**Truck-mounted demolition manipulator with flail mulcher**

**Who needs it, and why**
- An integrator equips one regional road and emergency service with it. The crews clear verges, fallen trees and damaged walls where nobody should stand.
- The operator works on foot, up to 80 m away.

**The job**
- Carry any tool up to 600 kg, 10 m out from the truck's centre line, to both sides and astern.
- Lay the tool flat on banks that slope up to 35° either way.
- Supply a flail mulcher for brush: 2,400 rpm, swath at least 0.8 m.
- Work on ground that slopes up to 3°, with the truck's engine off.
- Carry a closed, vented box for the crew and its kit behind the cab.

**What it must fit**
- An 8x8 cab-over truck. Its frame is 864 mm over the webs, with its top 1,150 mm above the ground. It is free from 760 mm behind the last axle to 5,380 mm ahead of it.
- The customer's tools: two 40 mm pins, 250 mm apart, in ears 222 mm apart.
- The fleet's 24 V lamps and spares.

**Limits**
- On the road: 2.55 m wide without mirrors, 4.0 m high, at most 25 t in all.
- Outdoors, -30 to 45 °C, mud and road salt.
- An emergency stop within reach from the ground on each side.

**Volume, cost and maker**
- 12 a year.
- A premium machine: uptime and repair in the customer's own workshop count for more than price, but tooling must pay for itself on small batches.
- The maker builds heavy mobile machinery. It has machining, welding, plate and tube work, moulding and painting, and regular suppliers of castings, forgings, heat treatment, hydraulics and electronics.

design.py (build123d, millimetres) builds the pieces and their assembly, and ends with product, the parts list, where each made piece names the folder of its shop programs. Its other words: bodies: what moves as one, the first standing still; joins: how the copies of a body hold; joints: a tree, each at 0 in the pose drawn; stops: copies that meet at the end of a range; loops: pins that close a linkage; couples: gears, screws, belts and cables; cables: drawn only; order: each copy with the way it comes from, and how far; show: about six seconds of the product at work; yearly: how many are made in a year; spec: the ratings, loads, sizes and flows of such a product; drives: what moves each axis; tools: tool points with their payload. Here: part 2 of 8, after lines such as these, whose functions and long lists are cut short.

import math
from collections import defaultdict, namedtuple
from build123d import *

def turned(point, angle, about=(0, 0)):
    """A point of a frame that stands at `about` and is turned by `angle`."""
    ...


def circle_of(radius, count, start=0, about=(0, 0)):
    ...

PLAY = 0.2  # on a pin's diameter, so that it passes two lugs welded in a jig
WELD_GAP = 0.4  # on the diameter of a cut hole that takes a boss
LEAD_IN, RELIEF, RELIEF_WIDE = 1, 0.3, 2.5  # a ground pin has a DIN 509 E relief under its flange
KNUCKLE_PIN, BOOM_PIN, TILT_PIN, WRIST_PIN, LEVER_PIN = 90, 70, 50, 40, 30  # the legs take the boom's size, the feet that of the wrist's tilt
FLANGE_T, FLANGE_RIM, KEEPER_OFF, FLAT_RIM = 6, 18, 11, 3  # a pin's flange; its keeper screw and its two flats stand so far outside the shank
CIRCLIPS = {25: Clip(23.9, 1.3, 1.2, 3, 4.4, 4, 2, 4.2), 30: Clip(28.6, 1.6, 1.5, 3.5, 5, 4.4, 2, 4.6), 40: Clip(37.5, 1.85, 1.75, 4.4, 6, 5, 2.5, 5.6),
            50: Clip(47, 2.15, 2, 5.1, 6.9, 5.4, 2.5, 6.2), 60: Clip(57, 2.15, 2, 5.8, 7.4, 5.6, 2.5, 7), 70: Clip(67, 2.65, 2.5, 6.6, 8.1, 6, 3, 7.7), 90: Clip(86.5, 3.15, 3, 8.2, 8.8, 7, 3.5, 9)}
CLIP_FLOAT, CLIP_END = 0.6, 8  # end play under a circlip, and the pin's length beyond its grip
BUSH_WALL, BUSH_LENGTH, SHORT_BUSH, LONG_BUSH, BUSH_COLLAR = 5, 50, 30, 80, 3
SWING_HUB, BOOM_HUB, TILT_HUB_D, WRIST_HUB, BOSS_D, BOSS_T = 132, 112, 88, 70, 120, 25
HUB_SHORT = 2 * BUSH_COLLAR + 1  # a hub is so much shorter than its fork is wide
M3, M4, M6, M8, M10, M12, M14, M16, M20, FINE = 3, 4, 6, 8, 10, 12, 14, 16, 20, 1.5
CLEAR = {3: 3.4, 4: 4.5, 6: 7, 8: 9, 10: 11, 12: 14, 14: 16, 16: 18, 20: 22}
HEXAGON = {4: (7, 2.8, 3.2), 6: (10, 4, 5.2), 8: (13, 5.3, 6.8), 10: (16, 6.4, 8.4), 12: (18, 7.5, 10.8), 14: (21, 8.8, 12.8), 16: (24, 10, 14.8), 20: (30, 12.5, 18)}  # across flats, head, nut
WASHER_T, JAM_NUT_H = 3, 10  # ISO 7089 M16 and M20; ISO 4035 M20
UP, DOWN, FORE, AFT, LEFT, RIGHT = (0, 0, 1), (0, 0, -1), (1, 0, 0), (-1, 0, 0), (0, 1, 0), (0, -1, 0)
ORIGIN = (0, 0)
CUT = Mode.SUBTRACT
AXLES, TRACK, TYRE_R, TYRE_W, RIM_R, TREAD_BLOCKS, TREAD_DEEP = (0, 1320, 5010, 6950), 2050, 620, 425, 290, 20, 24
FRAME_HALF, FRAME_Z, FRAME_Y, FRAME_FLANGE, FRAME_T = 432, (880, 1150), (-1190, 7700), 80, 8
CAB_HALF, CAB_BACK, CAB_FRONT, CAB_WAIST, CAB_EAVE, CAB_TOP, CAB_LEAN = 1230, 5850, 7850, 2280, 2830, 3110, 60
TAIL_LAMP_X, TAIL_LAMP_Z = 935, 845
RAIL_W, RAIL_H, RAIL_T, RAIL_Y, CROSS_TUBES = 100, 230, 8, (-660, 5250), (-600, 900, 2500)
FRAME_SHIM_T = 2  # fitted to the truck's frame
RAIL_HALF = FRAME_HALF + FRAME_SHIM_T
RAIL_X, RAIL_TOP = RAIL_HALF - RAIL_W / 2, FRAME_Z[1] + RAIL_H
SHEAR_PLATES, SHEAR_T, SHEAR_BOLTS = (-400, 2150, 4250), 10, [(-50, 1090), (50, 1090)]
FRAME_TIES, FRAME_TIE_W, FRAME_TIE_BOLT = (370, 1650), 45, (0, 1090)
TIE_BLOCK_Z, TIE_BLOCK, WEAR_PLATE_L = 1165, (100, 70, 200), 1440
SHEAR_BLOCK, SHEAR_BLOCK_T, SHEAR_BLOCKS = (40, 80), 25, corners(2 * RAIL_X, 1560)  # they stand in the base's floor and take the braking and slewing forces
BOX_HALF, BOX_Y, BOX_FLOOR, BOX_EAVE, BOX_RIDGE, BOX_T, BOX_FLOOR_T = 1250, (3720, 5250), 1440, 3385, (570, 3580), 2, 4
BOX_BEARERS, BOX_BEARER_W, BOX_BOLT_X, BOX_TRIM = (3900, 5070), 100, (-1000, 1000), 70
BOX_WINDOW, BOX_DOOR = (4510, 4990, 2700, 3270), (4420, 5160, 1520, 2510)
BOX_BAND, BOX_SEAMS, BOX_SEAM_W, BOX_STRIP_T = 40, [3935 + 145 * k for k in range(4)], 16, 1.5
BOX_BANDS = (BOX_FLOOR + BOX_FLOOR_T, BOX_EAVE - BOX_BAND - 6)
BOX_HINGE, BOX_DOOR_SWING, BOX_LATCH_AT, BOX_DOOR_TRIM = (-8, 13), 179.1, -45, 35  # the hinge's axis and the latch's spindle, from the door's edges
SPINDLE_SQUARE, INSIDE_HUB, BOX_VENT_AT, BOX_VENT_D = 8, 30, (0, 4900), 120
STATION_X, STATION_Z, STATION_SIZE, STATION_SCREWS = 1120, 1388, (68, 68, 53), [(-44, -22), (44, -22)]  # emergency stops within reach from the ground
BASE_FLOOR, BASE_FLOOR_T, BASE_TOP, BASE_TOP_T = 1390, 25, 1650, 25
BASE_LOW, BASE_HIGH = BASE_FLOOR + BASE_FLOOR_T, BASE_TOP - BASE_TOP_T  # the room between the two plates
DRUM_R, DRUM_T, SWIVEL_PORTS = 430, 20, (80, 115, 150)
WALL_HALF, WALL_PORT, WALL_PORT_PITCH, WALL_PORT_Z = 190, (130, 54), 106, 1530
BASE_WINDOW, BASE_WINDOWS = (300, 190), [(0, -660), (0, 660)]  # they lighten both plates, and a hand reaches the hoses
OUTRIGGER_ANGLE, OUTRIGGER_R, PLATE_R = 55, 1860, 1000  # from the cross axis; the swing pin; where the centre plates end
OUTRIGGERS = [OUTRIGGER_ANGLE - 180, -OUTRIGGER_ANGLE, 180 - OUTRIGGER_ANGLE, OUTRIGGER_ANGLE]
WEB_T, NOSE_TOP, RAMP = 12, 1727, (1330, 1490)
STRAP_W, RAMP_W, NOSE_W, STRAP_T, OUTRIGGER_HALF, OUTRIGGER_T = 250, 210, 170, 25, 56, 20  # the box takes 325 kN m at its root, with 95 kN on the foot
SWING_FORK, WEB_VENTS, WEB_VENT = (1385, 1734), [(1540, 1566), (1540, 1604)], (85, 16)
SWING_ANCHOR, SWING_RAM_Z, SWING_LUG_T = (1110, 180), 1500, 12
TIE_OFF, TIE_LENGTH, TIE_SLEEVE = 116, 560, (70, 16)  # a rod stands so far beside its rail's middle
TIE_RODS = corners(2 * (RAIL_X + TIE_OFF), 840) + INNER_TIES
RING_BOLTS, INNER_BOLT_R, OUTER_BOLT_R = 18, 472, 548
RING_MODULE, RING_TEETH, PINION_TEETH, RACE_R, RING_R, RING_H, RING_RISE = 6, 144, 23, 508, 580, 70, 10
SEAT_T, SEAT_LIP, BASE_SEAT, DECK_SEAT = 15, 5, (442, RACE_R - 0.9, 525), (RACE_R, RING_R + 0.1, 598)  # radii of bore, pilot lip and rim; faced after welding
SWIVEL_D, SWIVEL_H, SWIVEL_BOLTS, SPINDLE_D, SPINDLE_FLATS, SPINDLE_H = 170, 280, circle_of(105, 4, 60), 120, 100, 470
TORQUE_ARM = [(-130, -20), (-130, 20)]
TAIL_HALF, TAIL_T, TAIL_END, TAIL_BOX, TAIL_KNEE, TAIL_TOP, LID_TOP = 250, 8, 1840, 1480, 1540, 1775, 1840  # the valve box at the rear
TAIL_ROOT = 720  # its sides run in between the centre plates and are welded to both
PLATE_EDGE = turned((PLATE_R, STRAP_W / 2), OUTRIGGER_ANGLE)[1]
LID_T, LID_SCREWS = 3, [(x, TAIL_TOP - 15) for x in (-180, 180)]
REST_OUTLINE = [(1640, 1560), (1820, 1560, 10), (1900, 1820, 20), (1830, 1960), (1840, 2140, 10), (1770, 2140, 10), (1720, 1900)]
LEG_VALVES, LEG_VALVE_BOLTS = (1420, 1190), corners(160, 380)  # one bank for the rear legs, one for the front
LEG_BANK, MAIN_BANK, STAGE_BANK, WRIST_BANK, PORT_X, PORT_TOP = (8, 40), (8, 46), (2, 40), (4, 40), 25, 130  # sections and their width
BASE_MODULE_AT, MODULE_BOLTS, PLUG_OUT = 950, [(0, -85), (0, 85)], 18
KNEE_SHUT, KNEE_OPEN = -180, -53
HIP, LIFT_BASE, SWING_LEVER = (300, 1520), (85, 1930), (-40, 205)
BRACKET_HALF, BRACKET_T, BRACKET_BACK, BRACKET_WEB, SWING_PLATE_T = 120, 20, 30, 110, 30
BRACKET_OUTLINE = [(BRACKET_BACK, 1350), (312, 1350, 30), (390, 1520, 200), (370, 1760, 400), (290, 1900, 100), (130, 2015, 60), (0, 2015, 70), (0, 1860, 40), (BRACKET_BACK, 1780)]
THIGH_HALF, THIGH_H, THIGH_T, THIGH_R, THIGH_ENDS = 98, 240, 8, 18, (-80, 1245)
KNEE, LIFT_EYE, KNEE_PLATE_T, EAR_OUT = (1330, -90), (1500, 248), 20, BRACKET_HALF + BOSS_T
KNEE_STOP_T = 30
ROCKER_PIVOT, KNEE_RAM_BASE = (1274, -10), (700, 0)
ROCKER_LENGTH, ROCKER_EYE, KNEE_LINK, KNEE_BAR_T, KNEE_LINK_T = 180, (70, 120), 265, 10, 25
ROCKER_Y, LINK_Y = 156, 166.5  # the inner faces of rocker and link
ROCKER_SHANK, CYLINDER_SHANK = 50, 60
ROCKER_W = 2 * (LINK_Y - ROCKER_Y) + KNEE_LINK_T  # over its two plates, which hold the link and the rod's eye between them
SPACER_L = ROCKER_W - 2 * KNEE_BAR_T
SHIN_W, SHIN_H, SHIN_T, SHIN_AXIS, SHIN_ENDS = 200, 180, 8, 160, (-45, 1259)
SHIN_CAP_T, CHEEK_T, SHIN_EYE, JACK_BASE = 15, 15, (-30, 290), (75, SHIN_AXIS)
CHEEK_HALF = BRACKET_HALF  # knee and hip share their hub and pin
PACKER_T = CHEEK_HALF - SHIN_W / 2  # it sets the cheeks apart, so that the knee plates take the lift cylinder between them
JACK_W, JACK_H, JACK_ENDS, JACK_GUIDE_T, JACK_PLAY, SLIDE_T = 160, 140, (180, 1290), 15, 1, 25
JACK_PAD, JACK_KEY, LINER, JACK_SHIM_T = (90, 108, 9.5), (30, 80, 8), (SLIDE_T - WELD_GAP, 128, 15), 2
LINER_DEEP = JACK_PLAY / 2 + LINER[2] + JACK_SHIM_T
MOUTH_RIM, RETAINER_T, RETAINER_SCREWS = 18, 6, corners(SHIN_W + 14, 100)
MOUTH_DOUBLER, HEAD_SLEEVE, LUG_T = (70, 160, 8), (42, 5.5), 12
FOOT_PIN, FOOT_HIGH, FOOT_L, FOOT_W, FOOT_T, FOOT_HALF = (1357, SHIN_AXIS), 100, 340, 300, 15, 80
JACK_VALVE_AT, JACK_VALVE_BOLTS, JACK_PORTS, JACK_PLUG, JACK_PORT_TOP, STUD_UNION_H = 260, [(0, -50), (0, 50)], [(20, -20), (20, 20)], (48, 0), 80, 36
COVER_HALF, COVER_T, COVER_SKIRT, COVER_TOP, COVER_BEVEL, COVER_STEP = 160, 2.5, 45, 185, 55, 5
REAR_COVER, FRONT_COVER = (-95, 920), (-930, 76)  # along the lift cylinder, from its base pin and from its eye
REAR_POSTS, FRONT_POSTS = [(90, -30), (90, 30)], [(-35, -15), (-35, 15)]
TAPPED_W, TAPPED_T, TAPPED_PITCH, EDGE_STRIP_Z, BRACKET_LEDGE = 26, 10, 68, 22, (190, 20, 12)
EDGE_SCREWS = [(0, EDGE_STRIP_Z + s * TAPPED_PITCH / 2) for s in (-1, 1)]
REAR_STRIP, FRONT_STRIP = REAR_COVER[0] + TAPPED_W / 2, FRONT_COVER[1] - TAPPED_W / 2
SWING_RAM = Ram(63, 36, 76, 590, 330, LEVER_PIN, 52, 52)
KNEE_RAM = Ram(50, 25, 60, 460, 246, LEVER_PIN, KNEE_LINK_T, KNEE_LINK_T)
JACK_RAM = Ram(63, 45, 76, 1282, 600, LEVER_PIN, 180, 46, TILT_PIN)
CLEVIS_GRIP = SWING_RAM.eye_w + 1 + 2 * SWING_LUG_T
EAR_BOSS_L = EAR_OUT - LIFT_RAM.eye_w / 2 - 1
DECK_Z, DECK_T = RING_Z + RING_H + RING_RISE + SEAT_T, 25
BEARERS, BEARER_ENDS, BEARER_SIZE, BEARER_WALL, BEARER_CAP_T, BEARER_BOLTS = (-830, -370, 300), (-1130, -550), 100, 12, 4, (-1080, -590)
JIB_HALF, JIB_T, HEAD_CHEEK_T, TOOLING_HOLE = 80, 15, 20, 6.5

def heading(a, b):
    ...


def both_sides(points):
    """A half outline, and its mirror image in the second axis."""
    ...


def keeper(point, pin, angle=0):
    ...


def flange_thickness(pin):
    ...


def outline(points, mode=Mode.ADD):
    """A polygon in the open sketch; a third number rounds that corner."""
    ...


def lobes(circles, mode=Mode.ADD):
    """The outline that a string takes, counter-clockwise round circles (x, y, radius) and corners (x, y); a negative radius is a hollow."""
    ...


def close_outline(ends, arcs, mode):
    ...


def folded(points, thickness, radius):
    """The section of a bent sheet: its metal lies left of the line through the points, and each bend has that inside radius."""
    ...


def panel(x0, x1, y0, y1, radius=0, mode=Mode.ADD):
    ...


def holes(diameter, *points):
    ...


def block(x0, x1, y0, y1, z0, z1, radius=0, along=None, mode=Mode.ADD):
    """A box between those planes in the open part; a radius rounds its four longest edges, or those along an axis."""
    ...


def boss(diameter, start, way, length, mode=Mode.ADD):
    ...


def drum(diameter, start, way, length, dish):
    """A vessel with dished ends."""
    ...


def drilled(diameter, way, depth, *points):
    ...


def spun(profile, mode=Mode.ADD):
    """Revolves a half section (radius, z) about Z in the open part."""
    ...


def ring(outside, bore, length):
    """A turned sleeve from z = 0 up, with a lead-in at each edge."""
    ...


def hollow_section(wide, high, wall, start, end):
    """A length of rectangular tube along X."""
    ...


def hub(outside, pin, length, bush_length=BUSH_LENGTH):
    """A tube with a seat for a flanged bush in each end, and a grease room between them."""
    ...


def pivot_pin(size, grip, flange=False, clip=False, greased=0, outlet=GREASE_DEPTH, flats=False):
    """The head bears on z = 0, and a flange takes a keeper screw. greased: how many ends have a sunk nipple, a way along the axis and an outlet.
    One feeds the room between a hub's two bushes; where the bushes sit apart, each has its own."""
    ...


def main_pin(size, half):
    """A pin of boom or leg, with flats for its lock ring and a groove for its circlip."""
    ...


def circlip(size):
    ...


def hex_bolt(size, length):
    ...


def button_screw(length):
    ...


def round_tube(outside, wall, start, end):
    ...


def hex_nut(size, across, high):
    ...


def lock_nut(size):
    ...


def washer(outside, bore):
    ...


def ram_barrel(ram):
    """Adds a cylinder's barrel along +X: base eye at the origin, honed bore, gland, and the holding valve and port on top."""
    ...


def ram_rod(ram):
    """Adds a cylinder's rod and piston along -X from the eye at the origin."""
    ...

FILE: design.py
def lock_ring(pin):
    """It is welded on a boss, round the flange of a pin, and takes the bushes' drag on the flange's two flats."""
    outside = BOSS_D + pin - BOOM_PIN
    with BuildPart() as piece:
        with BuildSketch() as window:
            Circle(pin / 2 + FLANGE_RIM + 0.5)
            Rectangle(outside, pin + 2 * FLAT_RIM + WELD_GAP, mode=Mode.INTERSECT)
        boss(outside, (0, 0, 0), UP, flange_thickness(pin))
        extrude(window.sketch, amount=flange_thickness(pin), mode=CUT)
    return piece.part


def make_pin_lock_ring():
    return lock_ring(BOOM_PIN)


def make_knuckle_lock_ring():
    return lock_ring(KNUCKLE_PIN)


def make_knuckle_boss():
    with BuildPart() as piece:
        ring(BOSS_D + KNUCKLE_PIN - BOOM_PIN, KNUCKLE_PIN, BOSS_T)
        drilled(M8, UP, BOSS_T, (*keeper(ORIGIN, KNUCKLE_PIN), 0))
    return piece.part


def make_grease_nipple():
    with BuildPart() as piece:
        spun([(0, -5.5), (4.4, -5.5), (5, -4.9), (5, 0), (3, 0), (3, 3), (2.45, 4.4), (2.45, 5.8), (3.25, 6.8), (3.25, 7.9), (1.6, 10.5), (0, 10.5)])
        with BuildSketch():
            RegularPolygon(5.5, 6, major_radius=False, rotation=30)
        extrude(amount=3)
        drilled(2.5, UP, 8.5, (0, 0, -5.5))
    return piece.part


def make_button_screw_m8x16_with_thread_lock():
    return button_screw(16)


def make_button_screw_m8x30():
    return button_screw(30)


def make_button_screw_m8x12():
    return button_screw(12)


def make_circlip_30():
    return circlip(LEVER_PIN)


def make_circlip_40():
    return circlip(WRIST_PIN)


def make_circlip_50():
    return circlip(TILT_PIN)


def make_circlip_70():
    return circlip(BOOM_PIN)


def make_circlip_90():
    return circlip(KNUCKLE_PIN)


def make_bolt_m4x8():
    return hex_bolt(M4, 8)


def make_bolt_m6x16():
    return hex_bolt(M6, 16)


def make_bolt_m8x20():
    return hex_bolt(M8, 20)


def make_bolt_m12x25():
    return hex_bolt(M12, 25)


def make_bolt_m12x40():
    return hex_bolt(M12, 40)


def make_bolt_m12x50():
    return hex_bolt(M12, 50)


def make_bolt_m16x45_with_thread_lock():
    return hex_bolt(M16, 45)


def make_washer_m16():
    return washer(30, 17)


def make_washer_m20():
    return washer(37, 21)


def make_nut_m16_with_thread_lock():
    return hex_nut(M16, *HEXAGON[M16][::2])


def make_nut_m20():
    return hex_nut(M20, *HEXAGON[M20][::2])


def make_jam_nut_m20():
    return hex_nut(M20, HEXAGON[M20][0], JAM_NUT_H)


def make_lock_nut_m8():
    return lock_nut(M8)


def make_lock_nut_m10():
    return lock_nut(M10)


def make_lock_nut_m12():
    return lock_nut(M12)


# --- Truck


def cab_glass(grow):
    """Adds the panes of doors and windscreen, or with `grow` cuts their recesses."""
    mode = CUT if grow else Mode.ADD
    for hand in (-1, 1):
        with BuildSketch(Plane((hand * CAB_HALF, 0, CAB_WAIST), x_dir=(0, 1, 0), z_dir=(CAB_EAVE - CAB_WAIST, 0, hand * CAB_LEAN))) as pane:
            outline([(6680 - grow, 40 - grow, 40), (7560 + grow, 40 - grow, 30), (7370 + grow, 490 + grow, 50), (6680 - grow, 490 + grow, 40)])
        extrude(pane.sketch, amount=-hand * 12, mode=mode)
    with BuildSketch(Plane((0, CAB_FRONT - 70, CAB_WAIST), x_dir=(-1, 0, 0), z_dir=(0, CAB_EAVE - CAB_WAIST, 220))) as pane:
        panel(-1060 - grow, 1060 + grow, 40 - grow, 540 + grow, 60)
    extrude(pane.sketch, amount=-12, mode=mode)


def make_truck_chassis():
    """Frame, axles, springs, drive line, air tanks, mudguards and lamp bars."""
    low, top = FRAME_Z
    with BuildPart() as piece:
        for inset, mode in ((0, Mode.ADD), (FRAME_T, CUT)):  # each rail is a pressed channel
            block(FRAME_HALF - FRAME_FLANGE, FRAME_HALF - inset, RAIL_Y[0] - 100 + inset, FRAME_Y[1], low + inset, top - inset, mode=mode)
            block(FRAME_HALF - FRAME_FLANGE, FRAME_HALF - inset, FRAME_Y[0], RAIL_Y[0], low + inset, top - 75 - inset, mode=mode)
        for y in (FRAME_Y[0], 600, 2600, 4400, FRAME_Y[1] - 120):
            block(0, FRAME_HALF, y, y + 120, low, top - 75)
        for y in AXLES:
            boss(170, (0, y, TYRE_R), FORE, TRACK / 2 - 200)
            boss(400, (TRACK / 2 - 230, y, TYRE_R), FORE, 230)  # brake drum
        for y0, y1 in ((-100, 1420), (4300, 5720), (6240, 7660)):  # leaf springs
            with BuildSketch(Plane.YZ.offset(FRAME_HALF - 40)):
                outline([(y0, 690), (y1, 690), (y1, 760), ((y0 + y1) / 2 + 150, low + 20), ((y0 + y1) / 2 - 150, low + 20), (y0, 760)])
            extrude(amount=100)
        block(FRAME_HALF - 10, 1230, FRAME_Y[0] + 10, FRAME_Y[0] + 60, 945, 990)  # lamp bar
        block(TAIL_LAMP_X - 260, TAIL_LAMP_X + 260, FRAME_Y[0] + 20, FRAME_Y[0] + 90, TAIL_LAMP_Z - 90, 950)
        for z in (870, 1130):  # air tanks
            drum(250, (FRAME_HALF, 2460, z), FORE, 690, 45)
        block(FRAME_HALF, 1200, 3520, 3950, 950, 1245, 15)  # battery box
        with BuildSketch(Plane.YZ.offset(FRAME_HALF - 10)):  # front mudguard and flap
            outline([(6060, 380), (6080, 380), (6110, 1150), (6330, 1560), (6440, 1640), (6440, 1715), (6230, 1715), (6060, 1200)])
        extrude(amount=CAB_HALF - FRAME_HALF + 10)
        block(0, 1150, 5380, 5800, top - 20, 2060, 40)  # air cleaner and spare wheel carrier
        boss(150, (1150, 5900, 1090), UP, 340)
        block(1000, 1160, 5780, 5900, 1300, 1400)
        block(FRAME_HALF, RAIL_HALF + 10, *RAIL_Y, top, RAIL_TOP, mode=CUT)
        drilled(30, LEFT, 20, *[(x, FRAME_Y[0], z) for x in (200, 290, 380) for z in (low + 50, top - 125)])
        mirror(about=Plane.YZ)
        for y in AXLES:
            drum(440, (0, y - 230, TYRE_R), LEFT, 460, 110)  # differential
        boss(110, (0, 0, TYRE_R + 60), LEFT, AXLES[3])
        block(-360, 360, 5900, 7370, 800, 1480)  # engine and gearbox
        block(-130, 130, FRAME_Y[0] - 20, FRAME_Y[0], low + 20, top - 95)
        boss(90, (0, FRAME_Y[0], low + 95), RIGHT, 110)  # towing jaw
        for hand in (-1, 1):
            drilled(CLEAR[M16], (-hand, 0, 0), FRAME_T, *[(hand * FRAME_HALF, y + dy, z) for stations, bolts in ((SHEAR_PLATES, SHEAR_BOLTS), (FRAME_TIES, [FRAME_TIE_BOLT])) for y in stations for dy, z in bolts])
    return piece.part


def make_truck_cab():
    with BuildPart() as piece:
        with BuildSketch(Plane.YZ):
            outline([(CAB_BACK, 1715), (6500, 1715, 100), (6750, 1480, 100), (7450, 1480, 150), (FRAME_Y[1], 1150), (FRAME_Y[1], 830), (CAB_FRONT + 80, 830, 40), (CAB_FRONT + 80, 1330, 40), (CAB_FRONT, 1380),
                     (CAB_FRONT, 1900, 300), (CAB_FRONT - 70, CAB_WAIST), (CAB_FRONT - 290, CAB_EAVE), (7150, CAB_TOP, 500), (CAB_BACK, CAB_TOP, 120)])
        extrude(amount=CAB_HALF, both=True)
        with BuildSketch(Plane.XZ):
            outline(both_sides([(CAB_HALF, 800), (CAB_HALF, CAB_WAIST), (CAB_HALF - CAB_LEAN, CAB_EAVE), (CAB_HALF - 130, CAB_TOP - 5, 180)]))
        extrude(amount=-2 * CAB_FRONT, mode=Mode.INTERSECT)
        cab_glass(2)
        for k in range(5):  # grille
            block(-700, 700, CAB_FRONT - 30, CAB_FRONT, 1470 + 80 * k, 1515 + 80 * k, mode=CUT)
        for hand in (-1, 1):
            x = hand * CAB_HALF
            block(x - hand * (CAB_LEAN + 20), x - hand * (CAB_LEAN - 18), CAB_BACK + 10, 7520, CAB_EAVE - 5, CAB_EAVE + 20)  # gutter
            block(x - hand * 20, x + hand * 30, 6480, 7400, 1560, 1730, 22)  # wing
            for y in (6280, 6560, 7640):  # seams of door and sleeper
                block(x - hand * 10, x + hand, y, y + 16, 1740, CAB_WAIST + 60, mode=CUT)
            block(x - hand * 14, x + hand, 6640, 6800, 1960, 2010, mode=CUT)  # door handle
            block(hand * TAIL_LAMP_X - 170, hand * TAIL_LAMP_X + 170, CAB_FRONT + 80, CAB_FRONT + 90, FRAME_Z[1] - 75, FRAME_Z[1] + 75, 25, Axis.Y)  # headlamp
    return piece.part


def make_cab_glazing():
    """The cab's windows and its two mirrors."""
    mirrors = [Pos(hand * CAB_HALF, 7490, 0) * Rot(0, 0, 90 - 90 * hand) * cab_mirror() for hand in (-1, 1)]
    with BuildPart() as piece:
        cab_glass(0)
        add(mirrors)
    return piece.part


def cab_mirror():
    """Its origin is on the door, and X points away from the cab."""
    with BuildPart() as piece:
        boss(24, (-CAB_LEAN + 18, 0, CAB_EAVE + 8), FORE, 200 + CAB_LEAN - 18)
        boss(24, (0, 0, CAB_WAIST - 60), FORE, 200)
        boss(26, (190, 0, CAB_WAIST - 75), UP, CAB_EAVE - CAB_WAIST + 100)
        block(110, 290, -45, 45, 2490, 2810, 30)
        block(80, 290, -45, 45, 2290, 2460, 30)
    return piece.part


def make_truck_fuel_tank():
    with BuildPart() as piece:
        block(0, 770, -400, 400, 720, 1260, 90)
        for y in (-270, 270):
            with BuildSketch(Plane.XZ.offset(y - 20)):
                outline([(0, 714), (776, 714, 96), (776, 1266, 96), (60, 1266), (0, 1140)])
            extrude(amount=40)
        boss(110, (600, 0, 1250), UP, 60)
        block(0, FRAME_SHIM_T + 10, -400, 400, FRAME_Z[1], RAIL_TOP, mode=CUT)
    return piece.part


def truck_wheel():
    with BuildPart() as piece:
        spun([(0, 0), (200, 0), (230, -170), (RIM_R, -170), (RIM_R, 190), (RIM_R - 25, 190), (RIM_R - 45, 130), (RIM_R - 60, 60), (190, 90), (115, 90), (102, 178), (90, 190), (0, 190)])
        with BuildSketch(Plane.XY.offset(90)):
            with PolarLocations(167, 10):
                RegularPolygon(19, 6)
        extrude(amount=35)
    return piece.part


def make_truck_tyre():
    """A tyre on its wheel."""
    half, crown, wheel = TYRE_W / 2, TYRE_R - TREAD_DEEP, truck_wheel()
    with BuildPart() as piece:
        wall = [(RIM_R, 170), (360, half - 8), (440, half + 4), (545, half), (595, half - 26), (TYRE_R, half - 72)]
        spun([*[(r, -z) for r, z in wall], *reversed(wall)])
        for z in (-62, 62):
            spun([(crown, z - 8), (TYRE_R + 1, z - 10), (TYRE_R + 1, z + 10), (crown, z + 8)], CUT)
        with Locations(*[Rot(0, 0, 360 * (k + (hand + 2) / 4) / TREAD_BLOCKS) * Pos(TYRE_R + 12, 0, hand * 125) * Rot(0, -hand * 12, 0) * Rot(hand * 25, 0, 0) for k in range(TREAD_BLOCKS) for hand in (-1, 1)]):
            Box(100, 52, 270, mode=CUT)
        add(wheel)
    return piece.part


def make_tail_lamp():
    with BuildPart() as piece:
        block(-215, 215, -35, 0, -20, 62)
    return piece.part


def make_reversing_lamp():
    with BuildPart() as piece:
        block(-215, 215, -35, 0, -62, -20)
    return piece.part


# --- Subframe and crew box


def make_subframe_rail():
    with BuildPart() as piece:
        hollow_section(RAIL_W, RAIL_H, RAIL_T, *RAIL_Y)
    return piece.part


def make_subframe_cross_tube():
    with BuildPart() as piece:
        hollow_section(80, 160, 6, RAIL_W - RAIL_HALF, RAIL_HALF - RAIL_W)
    return piece.part


def make_box_bearer():
    with BuildPart() as piece:
        hollow_section(BOX_BEARER_W, BOX_FLOOR - RAIL_TOP, RAIL_T, 50 - BOX_HALF, BOX_HALF - 50)
        drilled(M8, DOWN, RAIL_T, *[(x, 0, (BOX_FLOOR - RAIL_TOP) / 2) for x in BOX_BOLT_X])
        drilled(M6, RIGHT, RAIL_T, *[(hand * STATION_X + x, BOX_BEARER_W / 2, 0) for hand in (-1, 1) for x, _ in STATION_SCREWS])
    return piece.part


def make_box_bearer_cap():
    with BuildPart() as piece:
        with BuildSketch():
            RectangleRounded(BOX_BEARER_W - 6, BOX_FLOOR - RAIL_TOP - 6, 13)
        extrude(amount=BEARER_CAP_T)
    return piece.part


def make_shear_plate():
    with BuildPart() as piece:
        with BuildSketch():
            panel(-100, 100, SHEAR_BOLTS[0][1] - 40, RAIL_TOP - 40, 20)
            holes(CLEAR[M16], *SHEAR_BOLTS)
        extrude(amount=SHEAR_T)
    return piece.part


def make_frame_shim():
    with BuildPart() as piece:
        with BuildSketch():
            RectangleRounded(FRAME_TIE_W, 70, 10)
            holes(CLEAR[M16], ORIGIN)
        extrude(amount=FRAME_SHIM_T)
    return piece.part


def make_frame_tie():
    with BuildPart() as piece:
        with BuildSketch():
            panel(-FRAME_TIE_W / 2, FRAME_TIE_W / 2, FRAME_TIE_BOLT[1] - 35, RAIL_TOP - 2 * RAIL_T, 10)
            holes(CLEAR[M16], FRAME_TIE_BOLT)
        extrude(amount=SHEAR_T)
    return piece.part


def make_wear_plate():
    with BuildPart() as piece:
        with BuildSketch():
            RectangleRounded(RAIL_W - 4 * RAIL_T - 8, WEAR_PLATE_L, 10)
        extrude(amount=BASE_FLOOR - RAIL_TOP)
    return piece.part


def make_shear_block():
    with BuildPart() as piece:
        with BuildSketch():
            RectangleRounded(*SHEAR_BLOCK, 10)
        extrude(amount=SHEAR_BLOCK_T)
    return piece.part


def make_tie_block():
    """As high as the rail's side, so that the rod's pull goes into the rail's flanges."""
    rail = RAIL_W / 2 - TIE_OFF
    with BuildPart() as piece:
        block(rail, rail + TIE_BLOCK[0], -TIE_BLOCK[1] / 2, TIE_BLOCK[1] / 2, 0, TIE_BLOCK[2])
        drilled(CLEAR[M20], UP, TIE_BLOCK[2], (0, 0, 0))
    return piece.part


def make_stop_station():
    with BuildPart() as piece:
        wide, high, deep = STATION_SIZE
        block(-wide / 2, wide / 2, -high / 2, high / 2, 0, deep, 5, Axis.Z)
        block(STATION_SCREWS[0][0] - 10, STATION_SCREWS[1][0] + 10, -high / 2, STATION_SCREWS[0][1] + 12, 0, 9)
        spun([(0, deep), (15, deep), (15, deep + 11), (9, deep + 11), (9, deep + 20), (20, deep + 20), (20, deep + 39, 8), (0, deep + 39)])  # the mushroom head
        drilled(CLEAR[M6], UP, 9, *[(*p, 0) for p in STATION_SCREWS])
    return piece.part


def make_box_floor():
    with BuildPart() as piece:
        with BuildSketch():
            panel(-BOX_HALF, BOX_HALF, *BOX_Y, 5)
            holes(CLEAR[M8], *[(x, y) for x in BOX_BOLT_X for y in BOX_BEARERS])
        extrude(amount=BOX_FLOOR_T)
    return piece.part


def make_box_end_panel():
    """Half of the front or rear wall, lying on its side: X is the height."""
    with BuildPart() as piece:
        with BuildSketch():
            outline([(BOX_FLOOR + BOX_FLOOR_T, 0), (BOX_RIDGE[1], 0), (BOX_RIDGE[1], BOX_RIDGE[0], 10), (BOX_EAVE, BOX_HALF - 5), (BOX_FLOOR + BOX_FLOOR_T, BOX_HALF - 5)])
        extrude(amount=BOX_T)
    return piece.part


def make_box_side_panel():
    with BuildPart() as piece:
        with BuildSketch():
            panel(BOX_Y[0] + 5, BOX_Y[1] - 5, BOX_FLOOR + BOX_FLOOR_T, BOX_EAVE - 2)
            panel(BOX_WINDOW[0] + 30, BOX_WINDOW[1] - 30, BOX_WINDOW[2] + 30, BOX_WINDOW[3] - 30, 5, CUT)
            panel(BOX_DOOR[0] + 20, BOX_DOOR[1] - 20, BOX_DOOR[2] + 20, BOX_DOOR[3] - 20, 20, CUT)
        extrude(amount=BOX_T)
    return piece.part


def make_box_corner_post():
    with BuildPart() as piece:
        with BuildSketch(Plane.XY.offset(BOX_FLOOR)):
            folded([(-BOX_TRIM, 0), ORIGIN, (0, -BOX_TRIM)], 4, 5)
        extrude(amount=BOX_EAVE - BOX_FLOOR - 4)
    return piece.part


def make_box_side_trim():
    with BuildPart() as piece:
        with BuildSketch():
            panel(BOX_Y[0] + BOX_TRIM + 1, BOX_Y[1] - BOX_TRIM - 1, 0, BOX_BAND)
        extrude(amount=BOX_STRIP_T)
    return piece.part


def make_box_seam_strip():
    with BuildPart() as piece:
        with BuildSketch():
            panel(-BOX_SEAM_W / 2, BOX_SEAM_W / 2, BOX_BANDS[0] + BOX_BAND + 1, BOX_BANDS[1] - 1)
        extrude(amount=BOX_STRIP_T)
    return piece.part


def make_box_end_trim():
    with BuildPart() as piece:
        with BuildSketch():
            panel(BOX_TRIM + 1 - BOX_HALF, BOX_HALF - BOX_TRIM - 1, BOX_BANDS[0], BOX_BANDS[0] + BOX_BAND)
        extrude(amount=BOX_STRIP_T)
    return piece.part


def make_box_gable_trim():
    eave = turned((BOX_TRIM, 0), heading((BOX_HALF - 5, BOX_EAVE), BOX_RIDGE), (BOX_HALF - 5, BOX_EAVE))
    upper, lower = (both_sides([(x, z - drop) for x, z in (eave, BOX_RIDGE)]) for drop in (4, 4 + BOX_BAND))
    with BuildPart() as piece:
        with BuildSketch():
            outline(upper + lower[::-1])
        extrude(amount=BOX_STRIP_T)
    return piece.part


def make_box_roof():
    eave = turned((18, 0), heading(BOX_RIDGE, (BOX_HALF - 5, BOX_EAVE)), (BOX_HALF - 5, BOX_EAVE))
    with BuildPart() as piece:
        with BuildSketch(Plane.XZ.offset(-BOX_Y[1] - 10)):
            folded(both_sides([eave, BOX_RIDGE])[::-1], BOX_T, 5)
        extrude(amount=BOX_Y[1] - BOX_Y[0] + 20)
        drilled(BOX_VENT_D, UP, 4 * BOX_T, (*BOX_VENT_AT, BOX_RIDGE[1] - 2 * BOX_T))
    return piece.part


def make_box_door():
    with BuildPart() as piece:
        with BuildSketch():
            panel(*BOX_DOOR, 15)
            holes(14, (BOX_DOOR[1] + BOX_LATCH_AT, sum(BOX_DOOR[2:]) / 2))
        extrude(amount=BOX_T)
    return piece.part


def make_box_door_frame():
    y0, y1, z0, z1 = BOX_DOOR
    with BuildPart() as piece:
        with BuildSketch():
            panel(y0 - BOX_DOOR_TRIM, BOX_Y[1] - BOX_TRIM - 1, z0 - BOX_DOOR_TRIM, z1 + BOX_DOOR_TRIM, 20)
            panel(y0 - 3, y1 + 3, z0 - 3, z1 + 3, 18, CUT)
        extrude(amount=BOX_T)
    return piece.part


def make_box_door_hinge():
    """The wall's leaf, with the pin."""
    with BuildPart() as piece:
        x, z = BOX_HINGE
        block(-BOX_DOOR_TRIM, x - 13, -40, 40, BOX_T, 8)
        for y in (-40, 22.1):
            block(-BOX_DOOR_TRIM, x, y, y + 17.9, BOX_T, 8)
            boss(20, (x, y, z), LEFT, 17.9)
        boss(10, (x, -40, z), LEFT, 80)
    return piece.part


def make_box_hinge_strap():
    with BuildPart() as piece:
        x, z = BOX_HINGE
        block(x + 4, 70, -22, 22, BOX_T, 9)
        boss(20, (x, -22, z), LEFT, 44)
        drilled(10.1, LEFT, 44, (x, -22, z))
    return piece.part


def make_box_door_latch():
    with BuildPart() as piece:
        block(-40, 39, -65, 65, BOX_T, 10, 12, Axis.Z)
        spun([(0, 0), (7, 0), (7, 4), (12, 4), (12, 7.5), (8, 7.5), (8, 10), (0, 10)], CUT)
        for point in ((25, -16), (-16, 25)):  # the tongue's two stops
            boss(8, (*point, 10), UP, 4)
    return piece.part


def make_box_latch_handle():
    with BuildPart() as piece:
        spun([(0, 4.05), (11.95, 4.05), (11.95, 7.45), (7.95, 7.45), (7.95, 22), (0, 22)])
        block(0, 13 - BOX_LATCH_AT, -12, 12, 10.2, 14)
        block(-SPINDLE_SQUARE / 2, SPINDLE_SQUARE / 2, -SPINDLE_SQUARE / 2, SPINDLE_SQUARE / 2, -INSIDE_HUB, 5)
        drilled(M4, UP, 10, (0, 0, -INSIDE_HUB))
        block(-10, 10, -45, 45, 20, 32, 5)
    return piece.part


def make_box_inside_handle():
    """It works the latch from within, and pulls the door shut."""
    half = SPINDLE_SQUARE / 2 + 0.05
    with BuildPart() as piece:
        boss(22, (0, 0, 0.5), UP, INSIDE_HUB + 1.5)
        block(-8, 8, 0, 30, 16, 28)
        block(-8, 8, 18, 30, 16, 56)
        block(-8, 8, 18, 130, 44, 56, 4)
        block(-half, half, -half, half, 0, INSIDE_HUB, mode=CUT)
        drilled(CLEAR[M4], UP, 2, (0, 0, INSIDE_HUB))
    return piece.part


def make_box_latch_keeper():
    """Its foot stands on the corner post."""
    with BuildPart() as piece:
        block(22, 45, -30, 30, 4, 18)
        block(3, 45, -30, 30, 14.1, 18)
    return piece.part


def make_roof_vent():
    """It airs the crew box with both doors shut."""
    r = BOX_VENT_D / 2 - 0.5
    with BuildPart() as piece:
        spun([(r - 3, -8), (r, -8), (r, 0), (90, 0), (90, 3), (r, 3), (r, 42), (92, 38), (92, 20), (95, 20), (95, 41), (0, 52), (0, 49), (r - 3, 42.5)])
        with PolarLocations(r, 6):
            with Locations((0, 0, 30)):
                Box(20, 44, 16, mode=CUT)
    return piece.part

def make_window_frame():
    wide, high = BOX_WINDOW[1] - BOX_WINDOW[0], BOX_WINDOW[3] - BOX_WINDOW[2]
    with BuildPart() as piece:
        block(-wide / 2, wide / 2, -high / 2, high / 2, 0, 16)
        block(33 - wide / 2, wide / 2 - 33, 33 - high / 2, high / 2 - 33, -30, 0)
        block(85 - wide / 2, wide / 2 - 85, 75 - high / 2, high / 2 - 75, -30, 16, mode=CUT)
    return piece.part


def make_window_pane():
    wide, high = BOX_WINDOW[1] - BOX_WINDOW[0], BOX_WINDOW[3] - BOX_WINDOW[2]
    with BuildPart() as piece:
        block(85 - wide / 2, wide / 2 - 85, 75 - high / 2, high / 2 - 75, -10, 8)
    return piece.part


# --- Base frame, slewing ring and swivel


def centre_outline():
    outline([turned((PLATE_R, hand * STRAP_W / 2), angle) for angle in sorted(OUTRIGGERS) for hand in (-1, 1)])
    for x, y in BASE_WINDOWS:
        panel(x - BASE_WINDOW[0] / 2, x + BASE_WINDOW[0] / 2, y - BASE_WINDOW[1] / 2, y + BASE_WINDOW[1] / 2, 90, CUT)


def outrigger_plan():
    """Adds the outline of sole and strap, which widen toward the centre plates."""
    edge = [(RAMP[1] + 30, RAMP_W / 2), (RAMP[0] - 30, RAMP_W / 2), (PLATE_R, STRAP_W / 2)]
    lobes([*[(x, -y) for x, y in reversed(edge)], (OUTRIGGER_R, 0, NOSE_W / 2), *edge])
    holes(SWING_HUB + WELD_GAP, (OUTRIGGER_R, 0))


def gear_outline(teeth, tip, root, thinner, mode=Mode.ADD):
    """Involute teeth of the slewing gear's module, one on +X, their flanks as arcs."""
    pitch = RING_MODULE * teeth / 2
    base = pitch * math.cos(math.radians(20))
    involute = lambda r: math.tan(math.acos(base / r)) - math.acos(base / r)
    half = lambda r: math.degrees((math.pi * RING_MODULE / 2 - thinner) / (2 * pitch) + involute(pitch) - involute(max(r, base)))
    low, ends, arcs = max(root, base), [], []
    for k in range(teeth):
        for hand in (-1, 1):
            point = lambda r, wider=0: Vector(turned((r, 0), 360 * k / teeth + hand * (half(r) + math.degrees(wider * RING_MODULE / r))))
            flank = [point(low + (tip - low) * f) for f in (0, 0.1, 0.3, 0.6, 1)]
            if root < base:  # the fillet that the hob leaves
                flank = [point(root, 0.38), point(root + 0.17 * RING_MODULE, 0.12), point(root + 0.4 * RING_MODULE, 0.02), point(root + 0.48 * RING_MODULE, 0.007), *flank]
                arcs += [Edge.make_three_point_arc(*flank[i:i + 3]) for i in range(0, len(flank) - 1, 2)]
            else:  # on the large ring they are all but straight
                arcs.append(Edge.make_line(flank[0], flank[-1]))
            ends.append((flank[0], flank[-1])[::-hand])
    close_outline(ends, arcs, mode)


def valve_bank(sections, wide, bolts):
    """Adds a sectional valve on its foot plate: slices along Y, each with a solenoid and two ports."""
    dx, dy = bolts[-1]
    block(-dx - 15, dx + 15, -dy - 15, dy + 15, 0, 12)
    block(-50, 50, -sections * wide / 2 - 10, sections * wide / 2 + 10, 12, 110)
    for k in range(sections):
        y = (k - (sections - 1) / 2) * wide
        boss(wide - 6, (-105, y, 70), FORE, 210)
        for x in (-PORT_X, PORT_X):
            boss(22, (x, y, PORT_TOP), DOWN, 20)
    drilled(CLEAR[M8], UP, 12, *[(*p, 0) for p in bolts])


def sealed_box(long, wide, high):
    """Adds an electronic unit with two fixing ears and a plug on its +X side."""
    block(-long / 2, long / 2, -wide / 2, wide / 2, 0, high, 4)
    block(-15, 15, MODULE_BOLTS[0][1] - 12, MODULE_BOLTS[1][1] + 12, 0, 8)
    block(long / 2 - 5, long / 2 + PLUG_OUT, -22, 22, 8, high - 8)
    drilled(CLEAR[M8], UP, 8, *[(*p, 0) for p in MODULE_BOLTS])


def ring_seat(radii, bolt_radius):
    """A welded ring that is faced flat for the slewing bearing, with a lip that centres it."""
    bore, lip, rim = radii
    with BuildPart() as piece:
        spun([(bore, 0), (rim, 0), (rim, SEAT_T + SEAT_LIP), (lip, SEAT_T + SEAT_LIP), (lip, SEAT_T), (bore, SEAT_T)])
        drilled(CLEAR[M20], UP, SEAT_T, *[(*p, 0) for p in circle_of(bolt_radius, RING_BOLTS)])
        drilled(TOOLING_HOLE, UP, SEAT_T + SEAT_LIP, *[(*p, 0) for p in circle_of(rim - 9, 6, 10)])
    return piece.part


def make_base_floor():
    with BuildPart() as piece:
        with BuildSketch():
            centre_outline()
            holes(CLEAR[M20], *TIE_RODS)
            holes(M12, *SWIVEL_BOLTS)
            with Locations(*SHEAR_BLOCKS):
                RectangleRounded(SHEAR_BLOCK[0] + 2, SHEAR_BLOCK[1] + 2, 10, mode=CUT)
            holes(200, *circle_of(280, 4))  # hand holes
        extrude(amount=BASE_FLOOR_T)
    return piece.part


def make_base_top():
    with BuildPart() as piece:
        with BuildSketch():
            centre_outline()
            holes(2 * DRUM_R - 60, ORIGIN)
            holes(CLEAR[M20], *TIE_RODS)
            holes(M20, *circle_of(INNER_BOLT_R, RING_BOLTS))
        extrude(amount=BASE_TOP_T)
    return piece.part


def make_base_ring_seat():
    return ring_seat(BASE_SEAT, INNER_BOLT_R)


def make_base_wall():
    """One of four walls under the slewing ring, with three ports for the hoses; the posts between them carry the shear from top to floor."""
    with BuildPart() as piece:
        with BuildSketch():
            panel(-WALL_HALF, WALL_HALF, BASE_LOW, BASE_HIGH)
            with Locations((0, WALL_PORT_Z)), GridLocations(WALL_PORT_PITCH, 0, 3, 1):
                SlotOverall(*WALL_PORT, rotation=90, mode=CUT)
        extrude(amount=DRUM_T)
    return piece.part


def make_tie_sleeve():
    return round_tube(*TIE_SLEEVE, BASE_LOW, BASE_HIGH)


def make_outrigger_web():
    high, end = NOSE_TOP - STRAP_T, OUTRIGGER_R - math.sqrt((SWING_HUB / 2) ** 2 - OUTRIGGER_HALF**2)
    with BuildPart() as piece:
        with BuildSketch():
            outline([(DRUM_R - 60, BASE_LOW), (end, BASE_LOW), (end, high), (RAMP[1], high, 40), (RAMP[0], BASE_HIGH, 40 + STRAP_T), (DRUM_R - 60, BASE_HIGH)])
            with Locations(*WEB_VENTS):
                SlotOverall(*WEB_VENT, mode=CUT)
        extrude(amount=OUTRIGGER_T)
    return piece.part


def make_outrigger_sole():
    with BuildPart() as piece:
        with BuildSketch():
            outrigger_plan()
        extrude(amount=BASE_FLOOR_T)
    return piece.part


def make_outrigger_strap():
    with BuildPart() as piece:
        with BuildSketch(Plane.XZ):
            folded([(PLATE_R, BASE_TOP - STRAP_T), (RAMP[0], BASE_TOP - STRAP_T), (RAMP[1], NOSE_TOP - STRAP_T), (OUTRIGGER_R + STRAP_W, NOSE_TOP - STRAP_T)], STRAP_T, 40)
        extrude(amount=STRAP_W, both=True)
        with BuildSketch():
            outrigger_plan()
        extrude(amount=2 * NOSE_TOP, mode=Mode.INTERSECT)
    return piece.part


def make_swing_hub():
    return hub(SWING_HUB, KNUCKLE_PIN, SWING_FORK[1] - SWING_FORK[0] - HUB_SHORT, LONG_BUSH)


def make_anchor_lug():
    foot = OUTRIGGER_HALF + OUTRIGGER_T - SWING_ANCHOR[1]
    with BuildPart() as piece:
        with BuildSketch():
            lobes([(-130, foot), (10, foot), (0, 0, 29)])
            holes(LEVER_PIN, ORIGIN)
        extrude(amount=SWING_LUG_T)
    return piece.part


def make_tail_side():
    with BuildPart() as piece:
        with BuildSketch():
            outline([(TAIL_ROOT, BASE_LOW), (TAIL_END - 300, BASE_LOW), (TAIL_END - TAIL_T, TAIL_KNEE, 20), (TAIL_END - TAIL_T, TAIL_TOP + 20), (TAIL_END - 50, LID_TOP - LID_T), (TAIL_BOX + 50, LID_TOP - LID_T), (TAIL_BOX, TAIL_TOP), (TAIL_BOX, BASE_HIGH, 5), (TAIL_ROOT, BASE_HIGH)])
            panel(TAIL_BOX + 30, TAIL_BOX + 150, BASE_LOW + 50, BASE_LOW + 180, 30, CUT)  # the leg hoses leave here
        extrude(amount=TAIL_T)
    return piece.part


def make_tail_pan():
    with BuildPart() as piece:
        with BuildSketch(Plane.XZ):
            folded([(TAIL_END - TAIL_T, TAIL_TOP + 10), (TAIL_END - TAIL_T, TAIL_KNEE - 6), (TAIL_END - 290, BASE_LOW), (PLATE_EDGE, BASE_LOW)], TAIL_T, 14)
        extrude(amount=TAIL_HALF, both=True)
        drilled(M8, DOWN, TAIL_T, *[(bank + x, y, BASE_LOW) for bank in LEG_VALVES for x, y in LEG_VALVE_BOLTS], *[(BASE_MODULE_AT + x, y, BASE_LOW) for x, y in MODULE_BOLTS])
        drilled(M8, AFT, TAIL_T, *[(TAIL_END, y, z) for y, z in LID_SCREWS])
    return piece.part


def make_tail_lid():
    with BuildPart() as piece:
        with BuildSketch(Plane.XZ):
            folded([(TAIL_END + LID_T, TAIL_TOP - 35), (TAIL_END + LID_T, TAIL_TOP + 22), (TAIL_END - 44, LID_TOP), (TAIL_BOX + 44, LID_TOP), (TAIL_BOX - 5, TAIL_TOP + 4), (TAIL_BOX - 5, BASE_HIGH + LID_T), (PLATE_EDGE + 12, BASE_HIGH + LID_T)], LID_T, 4)
        extrude(amount=TAIL_HALF, both=True)
        drilled(CLEAR[M8], FORE, LID_T, *[(TAIL_END, y, z) for y, z in LID_SCREWS])
    return piece.part


def make_boom_rest():
    with BuildPart() as piece:
        with BuildSketch():
            outline(REST_OUTLINE)
        extrude(amount=20)
    return piece.part


def make_leg_valve():
    with BuildPart() as piece:
        valve_bank(*LEG_BANK, LEG_VALVE_BOLTS)
    return piece.part


def make_slew_ring_inner():
    """The toothed ring, with the row of balls drawn as one band through their four points of contact"""
    with BuildPart() as piece:
        spun([(300, 0), (RACE_R - 1, 0), (RACE_R - 1, RING_H), (300, RING_H)])
        spun(circle_of(18, 4, 0, (RACE_R, (RING_H + RING_RISE) / 2)))
        with BuildSketch():
            gear_outline(RING_TEETH, RING_MODULE * (RING_TEETH / 2 + 1.25), RING_MODULE * (RING_TEETH / 2 - 0.75), -0.5)
        extrude(amount=RING_H, mode=CUT)
        drilled(CLEAR[M20], UP, RING_H, *[(*p, 0) for p in circle_of(INNER_BOLT_R, RING_BOLTS)])
    return piece.part


def make_slew_ring_outer():
    with BuildPart() as piece:
        spun([(RACE_R + 1, RING_RISE), (RING_R, RING_RISE), (RING_R, RING_H + RING_RISE), (RACE_R + 1, RING_H + RING_RISE)])
        spun(circle_of(18.2, 4, 0, (RACE_R, (RING_H + RING_RISE) / 2)), CUT)
        drilled(M20, DOWN, 45, *[(*p, RING_H + RING_RISE) for p in circle_of(OUTER_BOLT_R, RING_BOLTS)])
    return piece.part


def make_ring_bolt_m20x110():
    return hex_bolt(M20, 110)


def make_swivel_body():
    with BuildPart() as piece:
        spun([(0, 0), (125, 0), (125, 12), (SWIVEL_D / 2, 12), (SWIVEL_D / 2, SWIVEL_H), (SPINDLE_D / 2, SWIVEL_H), (SPINDLE_D / 2, 40), (70, 40), (70, 25), (0, 25)])
        for z in SWIVEL_PORTS:  # pressure, return, cable
            boss(30, (0, -SWIVEL_D / 2 + 10, z), RIGHT, 30)
        drilled(CLEAR[M12], UP, 12, *[(*p, 0) for p in SWIVEL_BOLTS])
    return piece.part


def make_swivel_spindle():
    """An arm that is screwed to the deck takes it round; the slip ring and the encoder stand on top."""
    r = SPINDLE_D / 2 - 0.05
    with BuildPart() as piece:
        spun([(0, 25.1), (69.9, 25.1), (69.9, 39.9), (r, 39.9), (r, SPINDLE_H), (40, SPINDLE_H), (40, SPINDLE_H + 90), (0, SPINDLE_H + 90)])
        for hand in (-1, 1):
            block(hand * SPINDLE_FLATS / 2, hand * SPINDLE_D, -SPINDLE_D, SPINDLE_D, SWIVEL_H + 40, SPINDLE_H, mode=CUT)
        block(TORQUE_ARM[0][0] - 20, 0, -40, 40, DECK_Z - BASE_LOW - 20, DECK_Z - BASE_LOW)
        drilled(M12, DOWN, 20, *[(*p, DECK_Z - BASE_LOW) for p in TORQUE_ARM])
    return piece.part


def make_tie_rod():
    with BuildPart() as piece:
        boss(M20, (0, 0, 0), DOWN, TIE_LENGTH)
    return piece.part


# --- Legs


def on_shin(point, angle=KNEE_OPEN):
    """A point of the shin in the thigh's frame."""
    return turned(point, angle, KNEE)


def leg_cover(grow, ends, screws, strip):
    """Adds one half of the guard over the lift cylinder."""
    half, top = COVER_HALF + grow, COVER_TOP + grow
    with BuildSketch(Plane.YZ.offset(ends[0])) as section:
        folded(both_sides([(half, -COVER_SKIRT), (half, top - COVER_BEVEL), (half - COVER_BEVEL, top)]), COVER_T, 4)
    extrude(section.sketch, amount=ends[1] - ends[0])
    drilled(CLEAR[M8], DOWN, COVER_T, *[(x, y, top) for x, y in screws])
    drilled(CLEAR[M8], LEFT, 2 * half, *[(strip, -half, z) for _, z in EDGE_SCREWS])


def stud(size, shank, collar, grip):
    """A pivot whose shank is welded into both sides of the thigh, and whose journal has a DIN 471 groove."""
    r, (floor, wide) = (size - PLAY) / 2, CIRCLIPS[size][:2]
    top, end = -grip - CLIP_FLOAT, -grip - CLIP_END
    with BuildPart() as piece:
        spun([(0, end), (r - LEAD_IN, end), (r, end + 2 * LEAD_IN), (r, top - wide), (floor / 2, top - wide), (floor / 2, top), (r, top), (r, 0),
              (shank / 2, 0), (shank / 2, collar - LEAD_IN), (shank / 2 - LEAD_IN, collar), (0, collar)])
    return piece.part


def jack_faces(x):
    """A frame on each of the jack tube's four faces, its Z pointing out."""
    return [Rot(roll, 0, 0) * Pos(x, 0, (JACK_W if roll % 180 else JACK_H) / 2) for roll in (0, 90, 180, 270)]


def keyed_pad(long, wide, thickness, key, keys_at=(0,)):
    """A slide pad or its shim, which lies round its welded keys."""
    with BuildPart() as piece:
        with BuildSketch():
            RectangleRounded(long, wide, 6)
            with Locations(*[(x, 0) for x in keys_at]):
                RectangleRounded(key[0] + WELD_GAP, key[1] + WELD_GAP, 6, mode=CUT)
        extrude(amount=thickness)
    return piece.part


def pad_key(long, wide, thickness):
    """It lies across the way that its pad slides, and is welded inside its slot."""
    with BuildPart() as piece:
        with BuildSketch():
            RectangleRounded(long, wide, 6)
            SlotOverall(wide - 16, 14, rotation=90, mode=CUT)
        extrude(amount=thickness)
    return piece.part


def make_bracket_side():
    with BuildPart() as piece:
        with BuildSketch():
            outline(BRACKET_OUTLINE)
            holes(BOSS_D + WELD_GAP, HIP, LIFT_BASE)
        extrude(amount=BRACKET_T)
    return piece.part


def make_bracket_ledge():
    with BuildPart() as piece:
        with BuildSketch():
            panel(BRACKET_BACK, BRACKET_BACK + BRACKET_LEDGE[0], -BRACKET_LEDGE[1] / 2, BRACKET_LEDGE[1] / 2)
        extrude(amount=BRACKET_LEDGE[2])
    return piece.part


def make_bracket_web():
    with BuildPart() as piece:
        with BuildSketch():
            panel(-BRACKET_HALF, BRACKET_HALF, SWING_FORK[0] - 35, SWING_FORK[1] + 65)
        extrude(amount=BRACKET_T)
    return piece.part


def make_swing_plate():
    with BuildPart() as piece:
        with BuildSketch():
            lobes([(BRACKET_BACK, -BRACKET_HALF), (BRACKET_WEB, -BRACKET_HALF), (BRACKET_WEB, BRACKET_HALF), (BRACKET_BACK, BRACKET_HALF), (0, 0, 100)])
            holes(KNUCKLE_PIN, ORIGIN)
        extrude(amount=SWING_PLATE_T)
    return piece.part


def make_swing_lever():
    with BuildPart() as piece:
        with BuildSketch():
            lobes([(BRACKET_BACK, BRACKET_HALF + BRACKET_T), (190, BRACKET_HALF + BRACKET_T), (190, BRACKET_HALF + 30), (*SWING_LEVER, 30)])
            holes(LEVER_PIN, SWING_LEVER)
        extrude(amount=SWING_LUG_T)
    return piece.part


def make_thigh_half():
    with BuildPart() as piece:
        with BuildSketch(Plane.YZ.offset(THIGH_ENDS[0])):
            folded([(0, -THIGH_H / 2), (THIGH_HALF, -THIGH_H / 2), (THIGH_HALF, THIGH_H / 2), (0, THIGH_H / 2)], THIGH_T, THIGH_R)
        extrude(amount=THIGH_ENDS[1] - THIGH_ENDS[0])
        drilled(BOOM_HUB + WELD_GAP, LEFT, THIGH_HALF, (0, 0, 0))
        drilled(CYLINDER_SHANK + WELD_GAP, LEFT, THIGH_HALF, (KNEE_RAM_BASE[0], 0, 0))
    return piece.part


def make_knee_plate():
    head = SHIN_ENDS[0] - SHIN_CAP_T - 2
    with BuildPart() as piece:
        with BuildSketch():
            lobes([(900, -90), (1100, -112), (*KNEE, 73), on_shin((head, 66)), on_shin((head, 262)), (*LIFT_EYE, 76), (1050, 90), (900, 90), (960, 0)])
            holes(BOOM_HUB + WELD_GAP, KNEE)
            holes(BOSS_D + WELD_GAP, LIFT_EYE)
            holes(ROCKER_SHANK + WELD_GAP, ROCKER_PIVOT)
        extrude(amount=KNEE_PLATE_T)
    return piece.part


def make_knee_stop():
    """The shin's cap butts on this plate, so that the load of the foot passes by the knee cylinder."""
    with BuildPart() as piece:
        with BuildSketch():
            panel(-THIGH_HALF, THIGH_HALF, 80, 245)
        extrude(amount=KNEE_STOP_T)
    return piece.part


def make_leg_hub():
    return hub(BOOM_HUB, BOOM_PIN, 2 * BRACKET_HALF - HUB_SHORT)


def make_ear_boss():
    with BuildPart() as piece:
        ring(BOSS_D, BOOM_PIN, EAR_BOSS_L)
        drilled(M8, DOWN, 14, (*keeper(ORIGIN, BOOM_PIN), EAR_BOSS_L))
    return piece.part


def make_rocker_stud():
    return stud(WRIST_PIN, ROCKER_SHANK, ROCKER_Y + THIGH_HALF + KNEE_PLATE_T, ROCKER_W)


def make_cylinder_stud():
    return stud(LEVER_PIN, CYLINDER_SHANK, LINK_Y + THIGH_HALF, KNEE_RAM.base_w)


def make_knee_rocker():
    with BuildPart() as piece:
        with BuildSketch():
            lobes([(0, 0, 36), (ROCKER_LENGTH, 0, 28), (*ROCKER_EYE, 30)])
            holes(WRIST_PIN, ORIGIN)
            holes(LEVER_PIN, (ROCKER_LENGTH, 0), ROCKER_EYE)
        extrude(amount=KNEE_BAR_T)
    return piece.part


def make_spacer_sleeve():
    """It parts the two plates of a knee rocker, or sets an idler link off from its hub."""
    with BuildPart() as piece:
        ring(60, WRIST_PIN, SPACER_L)
    return piece.part


def make_knee_link():
    with BuildPart() as piece:
        with BuildSketch():
            lobes([(0, 0, 27), (KNEE_LINK, 0, 27)])
            holes(LEVER_PIN, ORIGIN, (KNEE_LINK, 0))
        extrude(amount=KNEE_LINK_T)
    return piece.part


def make_shin_tube():
    with BuildPart() as piece:
        hollow_section(SHIN_W, SHIN_H, SHIN_T, *SHIN_ENDS)
        drilled(LEVER_PIN, LEFT, SHIN_W, (JACK_BASE[0], -SHIN_W / 2, 0))
        drilled(24, DOWN, SHIN_T, *[(*p, SHIN_H / 2) for p in (*JACK_PORTS, JACK_PLUG)])
        drilled(M6, DOWN, SHIN_T, *[(JACK_VALVE_AT + x, y, SHIN_H / 2) for x, y in JACK_VALVE_BOLTS])
    return piece.part


def make_shin_cheek():
    with BuildPart() as piece:
        with BuildSketch():
            lobes([(0, 0, 70), (350, 115, 25), (120, 215), (*SHIN_EYE, 32)])
            holes(BOSS_D + WELD_GAP, ORIGIN)
            holes(LEVER_PIN, SHIN_EYE)
            holes(LEVER_PIN, JACK_BASE)
            holes(TOOLING_HOLE, (10, 220), (270, 120))
        extrude(amount=CHEEK_T)
    return piece.part


def make_shin_packer():
    low, high = (SHIN_AXIS + s * (SHIN_H / 2 - 2 * SHIN_T) for s in (-1, 1))
    with BuildPart() as piece:
        with BuildSketch():
            outline([(SHIN_ENDS[0], low), (420, low, 30), (420, SHIN_AXIS, 30), (150, high, 100), (SHIN_ENDS[0], high)])
            panel(SHIN_ENDS[0] + 40, 130, low + 30, high - 30, 15, CUT)  # the jack's pin passes
        extrude(amount=PACKER_T)
    return piece.part


def make_shin_cap():
    with BuildPart() as piece:
        with BuildSketch():
            RectangleRounded(SHIN_W - 6, SHIN_H - 6, 13)
        extrude(amount=SHIN_CAP_T)
    return piece.part


def make_shin_mouth():
    """Its four pockets hold the liners, between the tube's end and the retainer."""
    with BuildPart() as piece:
        with BuildSketch():
            RectangleRounded(SHIN_W + 2 * MOUTH_RIM, SHIN_H + 2 * MOUTH_RIM, 16)
            RectangleRounded(SHIN_W - 2 * SHIN_T + 3, SHIN_H - 2 * SHIN_T + 3, SHIN_T, mode=CUT)
            Rectangle(JACK_W + 2 * LINER_DEEP, LINER[1] + WELD_GAP, mode=CUT)
            Rectangle(LINER[1] + WELD_GAP, JACK_H + 2 * LINER_DEEP, mode=CUT)
            holes(M8, *RETAINER_SCREWS)
        extrude(amount=SLIDE_T)
    return piece.part


def make_shin_head_sleeve():
    return round_tube(*HEAD_SLEEVE, -CHEEK_HALF, CHEEK_HALF)


def make_mouth_doubler():
    """It stiffens the wall on which the loaded jack bears."""
    with BuildPart() as piece:
        with BuildSketch():
            RectangleRounded(*MOUTH_DOUBLER[:2], 6)
        extrude(amount=MOUTH_DOUBLER[2])
    return piece.part


def make_jack_liner():
    with BuildPart() as piece:
        with BuildSketch():
            RectangleRounded(*LINER[:2], 2)
        extrude(amount=LINER[2])
    return piece.part


def make_jack_liner_shim():
    with BuildPart() as piece:
        with BuildSketch():
            RectangleRounded(*LINER[:2], 2)
        extrude(amount=JACK_SHIM_T)
    return piece.part


def make_liner_retainer():
    with BuildPart() as piece:
        with BuildSketch():
            RectangleRounded(SHIN_W + 2 * MOUTH_RIM, SHIN_H + 2 * MOUTH_RIM, 16)
            RectangleRounded(JACK_W + 8, JACK_H + 8, 2 * SHIN_T, mode=CUT)
            holes(CLEAR[M8], *RETAINER_SCREWS)
        extrude(amount=RETAINER_T)
    return piece.part


def make_jack_tube():
    with BuildPart() as piece:
        hollow_section(JACK_W, JACK_H, SHIN_T, *JACK_ENDS)
    return piece.part


def make_jack_guide():
    with BuildPart() as piece:
        with BuildSketch():
            RectangleRounded(JACK_W + 10, JACK_H + 10, 18)
            RectangleRounded(110, 124, 30, mode=CUT)
        extrude(amount=JACK_GUIDE_T)
    return piece.part


def make_jack_pad_key():
    return pad_key(*JACK_KEY)


def make_jack_pad():
    return keyed_pad(*JACK_PAD, JACK_KEY)


def make_jack_pad_shim():
    return keyed_pad(*JACK_PAD[:2], JACK_SHIM_T, JACK_KEY)


def make_jack_lug():
    with BuildPart() as piece:
        with BuildSketch():
            lobes([(-170, -52), (-67, -52), (0, 0, 58), (-67, 52), (-170, 52)])
            holes(TILT_HUB_D + WELD_GAP, ORIGIN)
        extrude(amount=LUG_T)
    return piece.part


def make_foot_boss():
    with BuildPart() as piece:
        ring(TILT_HUB_D, TILT_PIN, FOOT_HALF - JACK_PLAY - JACK_RAM.eye_w / 2 - 0.5)
    return piece.part


def make_foot_plate():
    with BuildPart() as piece:
        with BuildSketch():
            RectangleRounded(FOOT_L, FOOT_W, 20)
        extrude(amount=FOOT_T)
    return piece.part


def make_foot_rib():
    with BuildPart() as piece:
        with BuildSketch():
            lobes([(-140, FOOT_T - FOOT_HIGH), (140, FOOT_T - FOOT_HIGH), (140, 25 - FOOT_HIGH), (0, 0, 50), (-140, 25 - FOOT_HIGH)])
            holes(TILT_PIN, ORIGIN)
            holes(M8, keeper(ORIGIN, TILT_PIN, -90))
        extrude(amount=FOOT_T)
    return piece.part


def make_rear_leg_cover():
    with BuildPart() as piece:
        leg_cover(0, REAR_COVER, REAR_POSTS, REAR_STRIP)
    return piece.part


def make_front_leg_cover():
    with BuildPart() as piece:
        leg_cover(COVER_STEP, FRONT_COVER, FRONT_POSTS, FRONT_STRIP)
    return piece.part


def make_leg_pin():
    return main_pin(BOOM_PIN, BRACKET_HALF + BOSS_T)


def make_clevis_pin():
    return pivot_pin(LEVER_PIN, CLEVIS_GRIP, clip=True)


def make_rocker_pin():
    return pivot_pin(LEVER_PIN, ROCKER_W, clip=True)


def make_shin_head_pin():
    return pivot_pin(LEVER_PIN, CHEEK_HALF + CHEEK_T + LINK_Y + KNEE_LINK_T, clip=True)


def make_jack_pin():
    return pivot_pin(LEVER_PIN, 2 * (CHEEK_HALF + CHEEK_T), clip=True)


def make_foot_pin():
    return pivot_pin(TILT_PIN, 2 * (FOOT_HALF + FOOT_T), flange=True, clip=True)


def make_swing_cylinder_barrel():
    with BuildPart() as piece:
        ram_barrel(SWING_RAM)
    return piece.part


def make_swing_cylinder_rod():
    with BuildPart() as piece:
        ram_rod(SWING_RAM)
    return piece.part
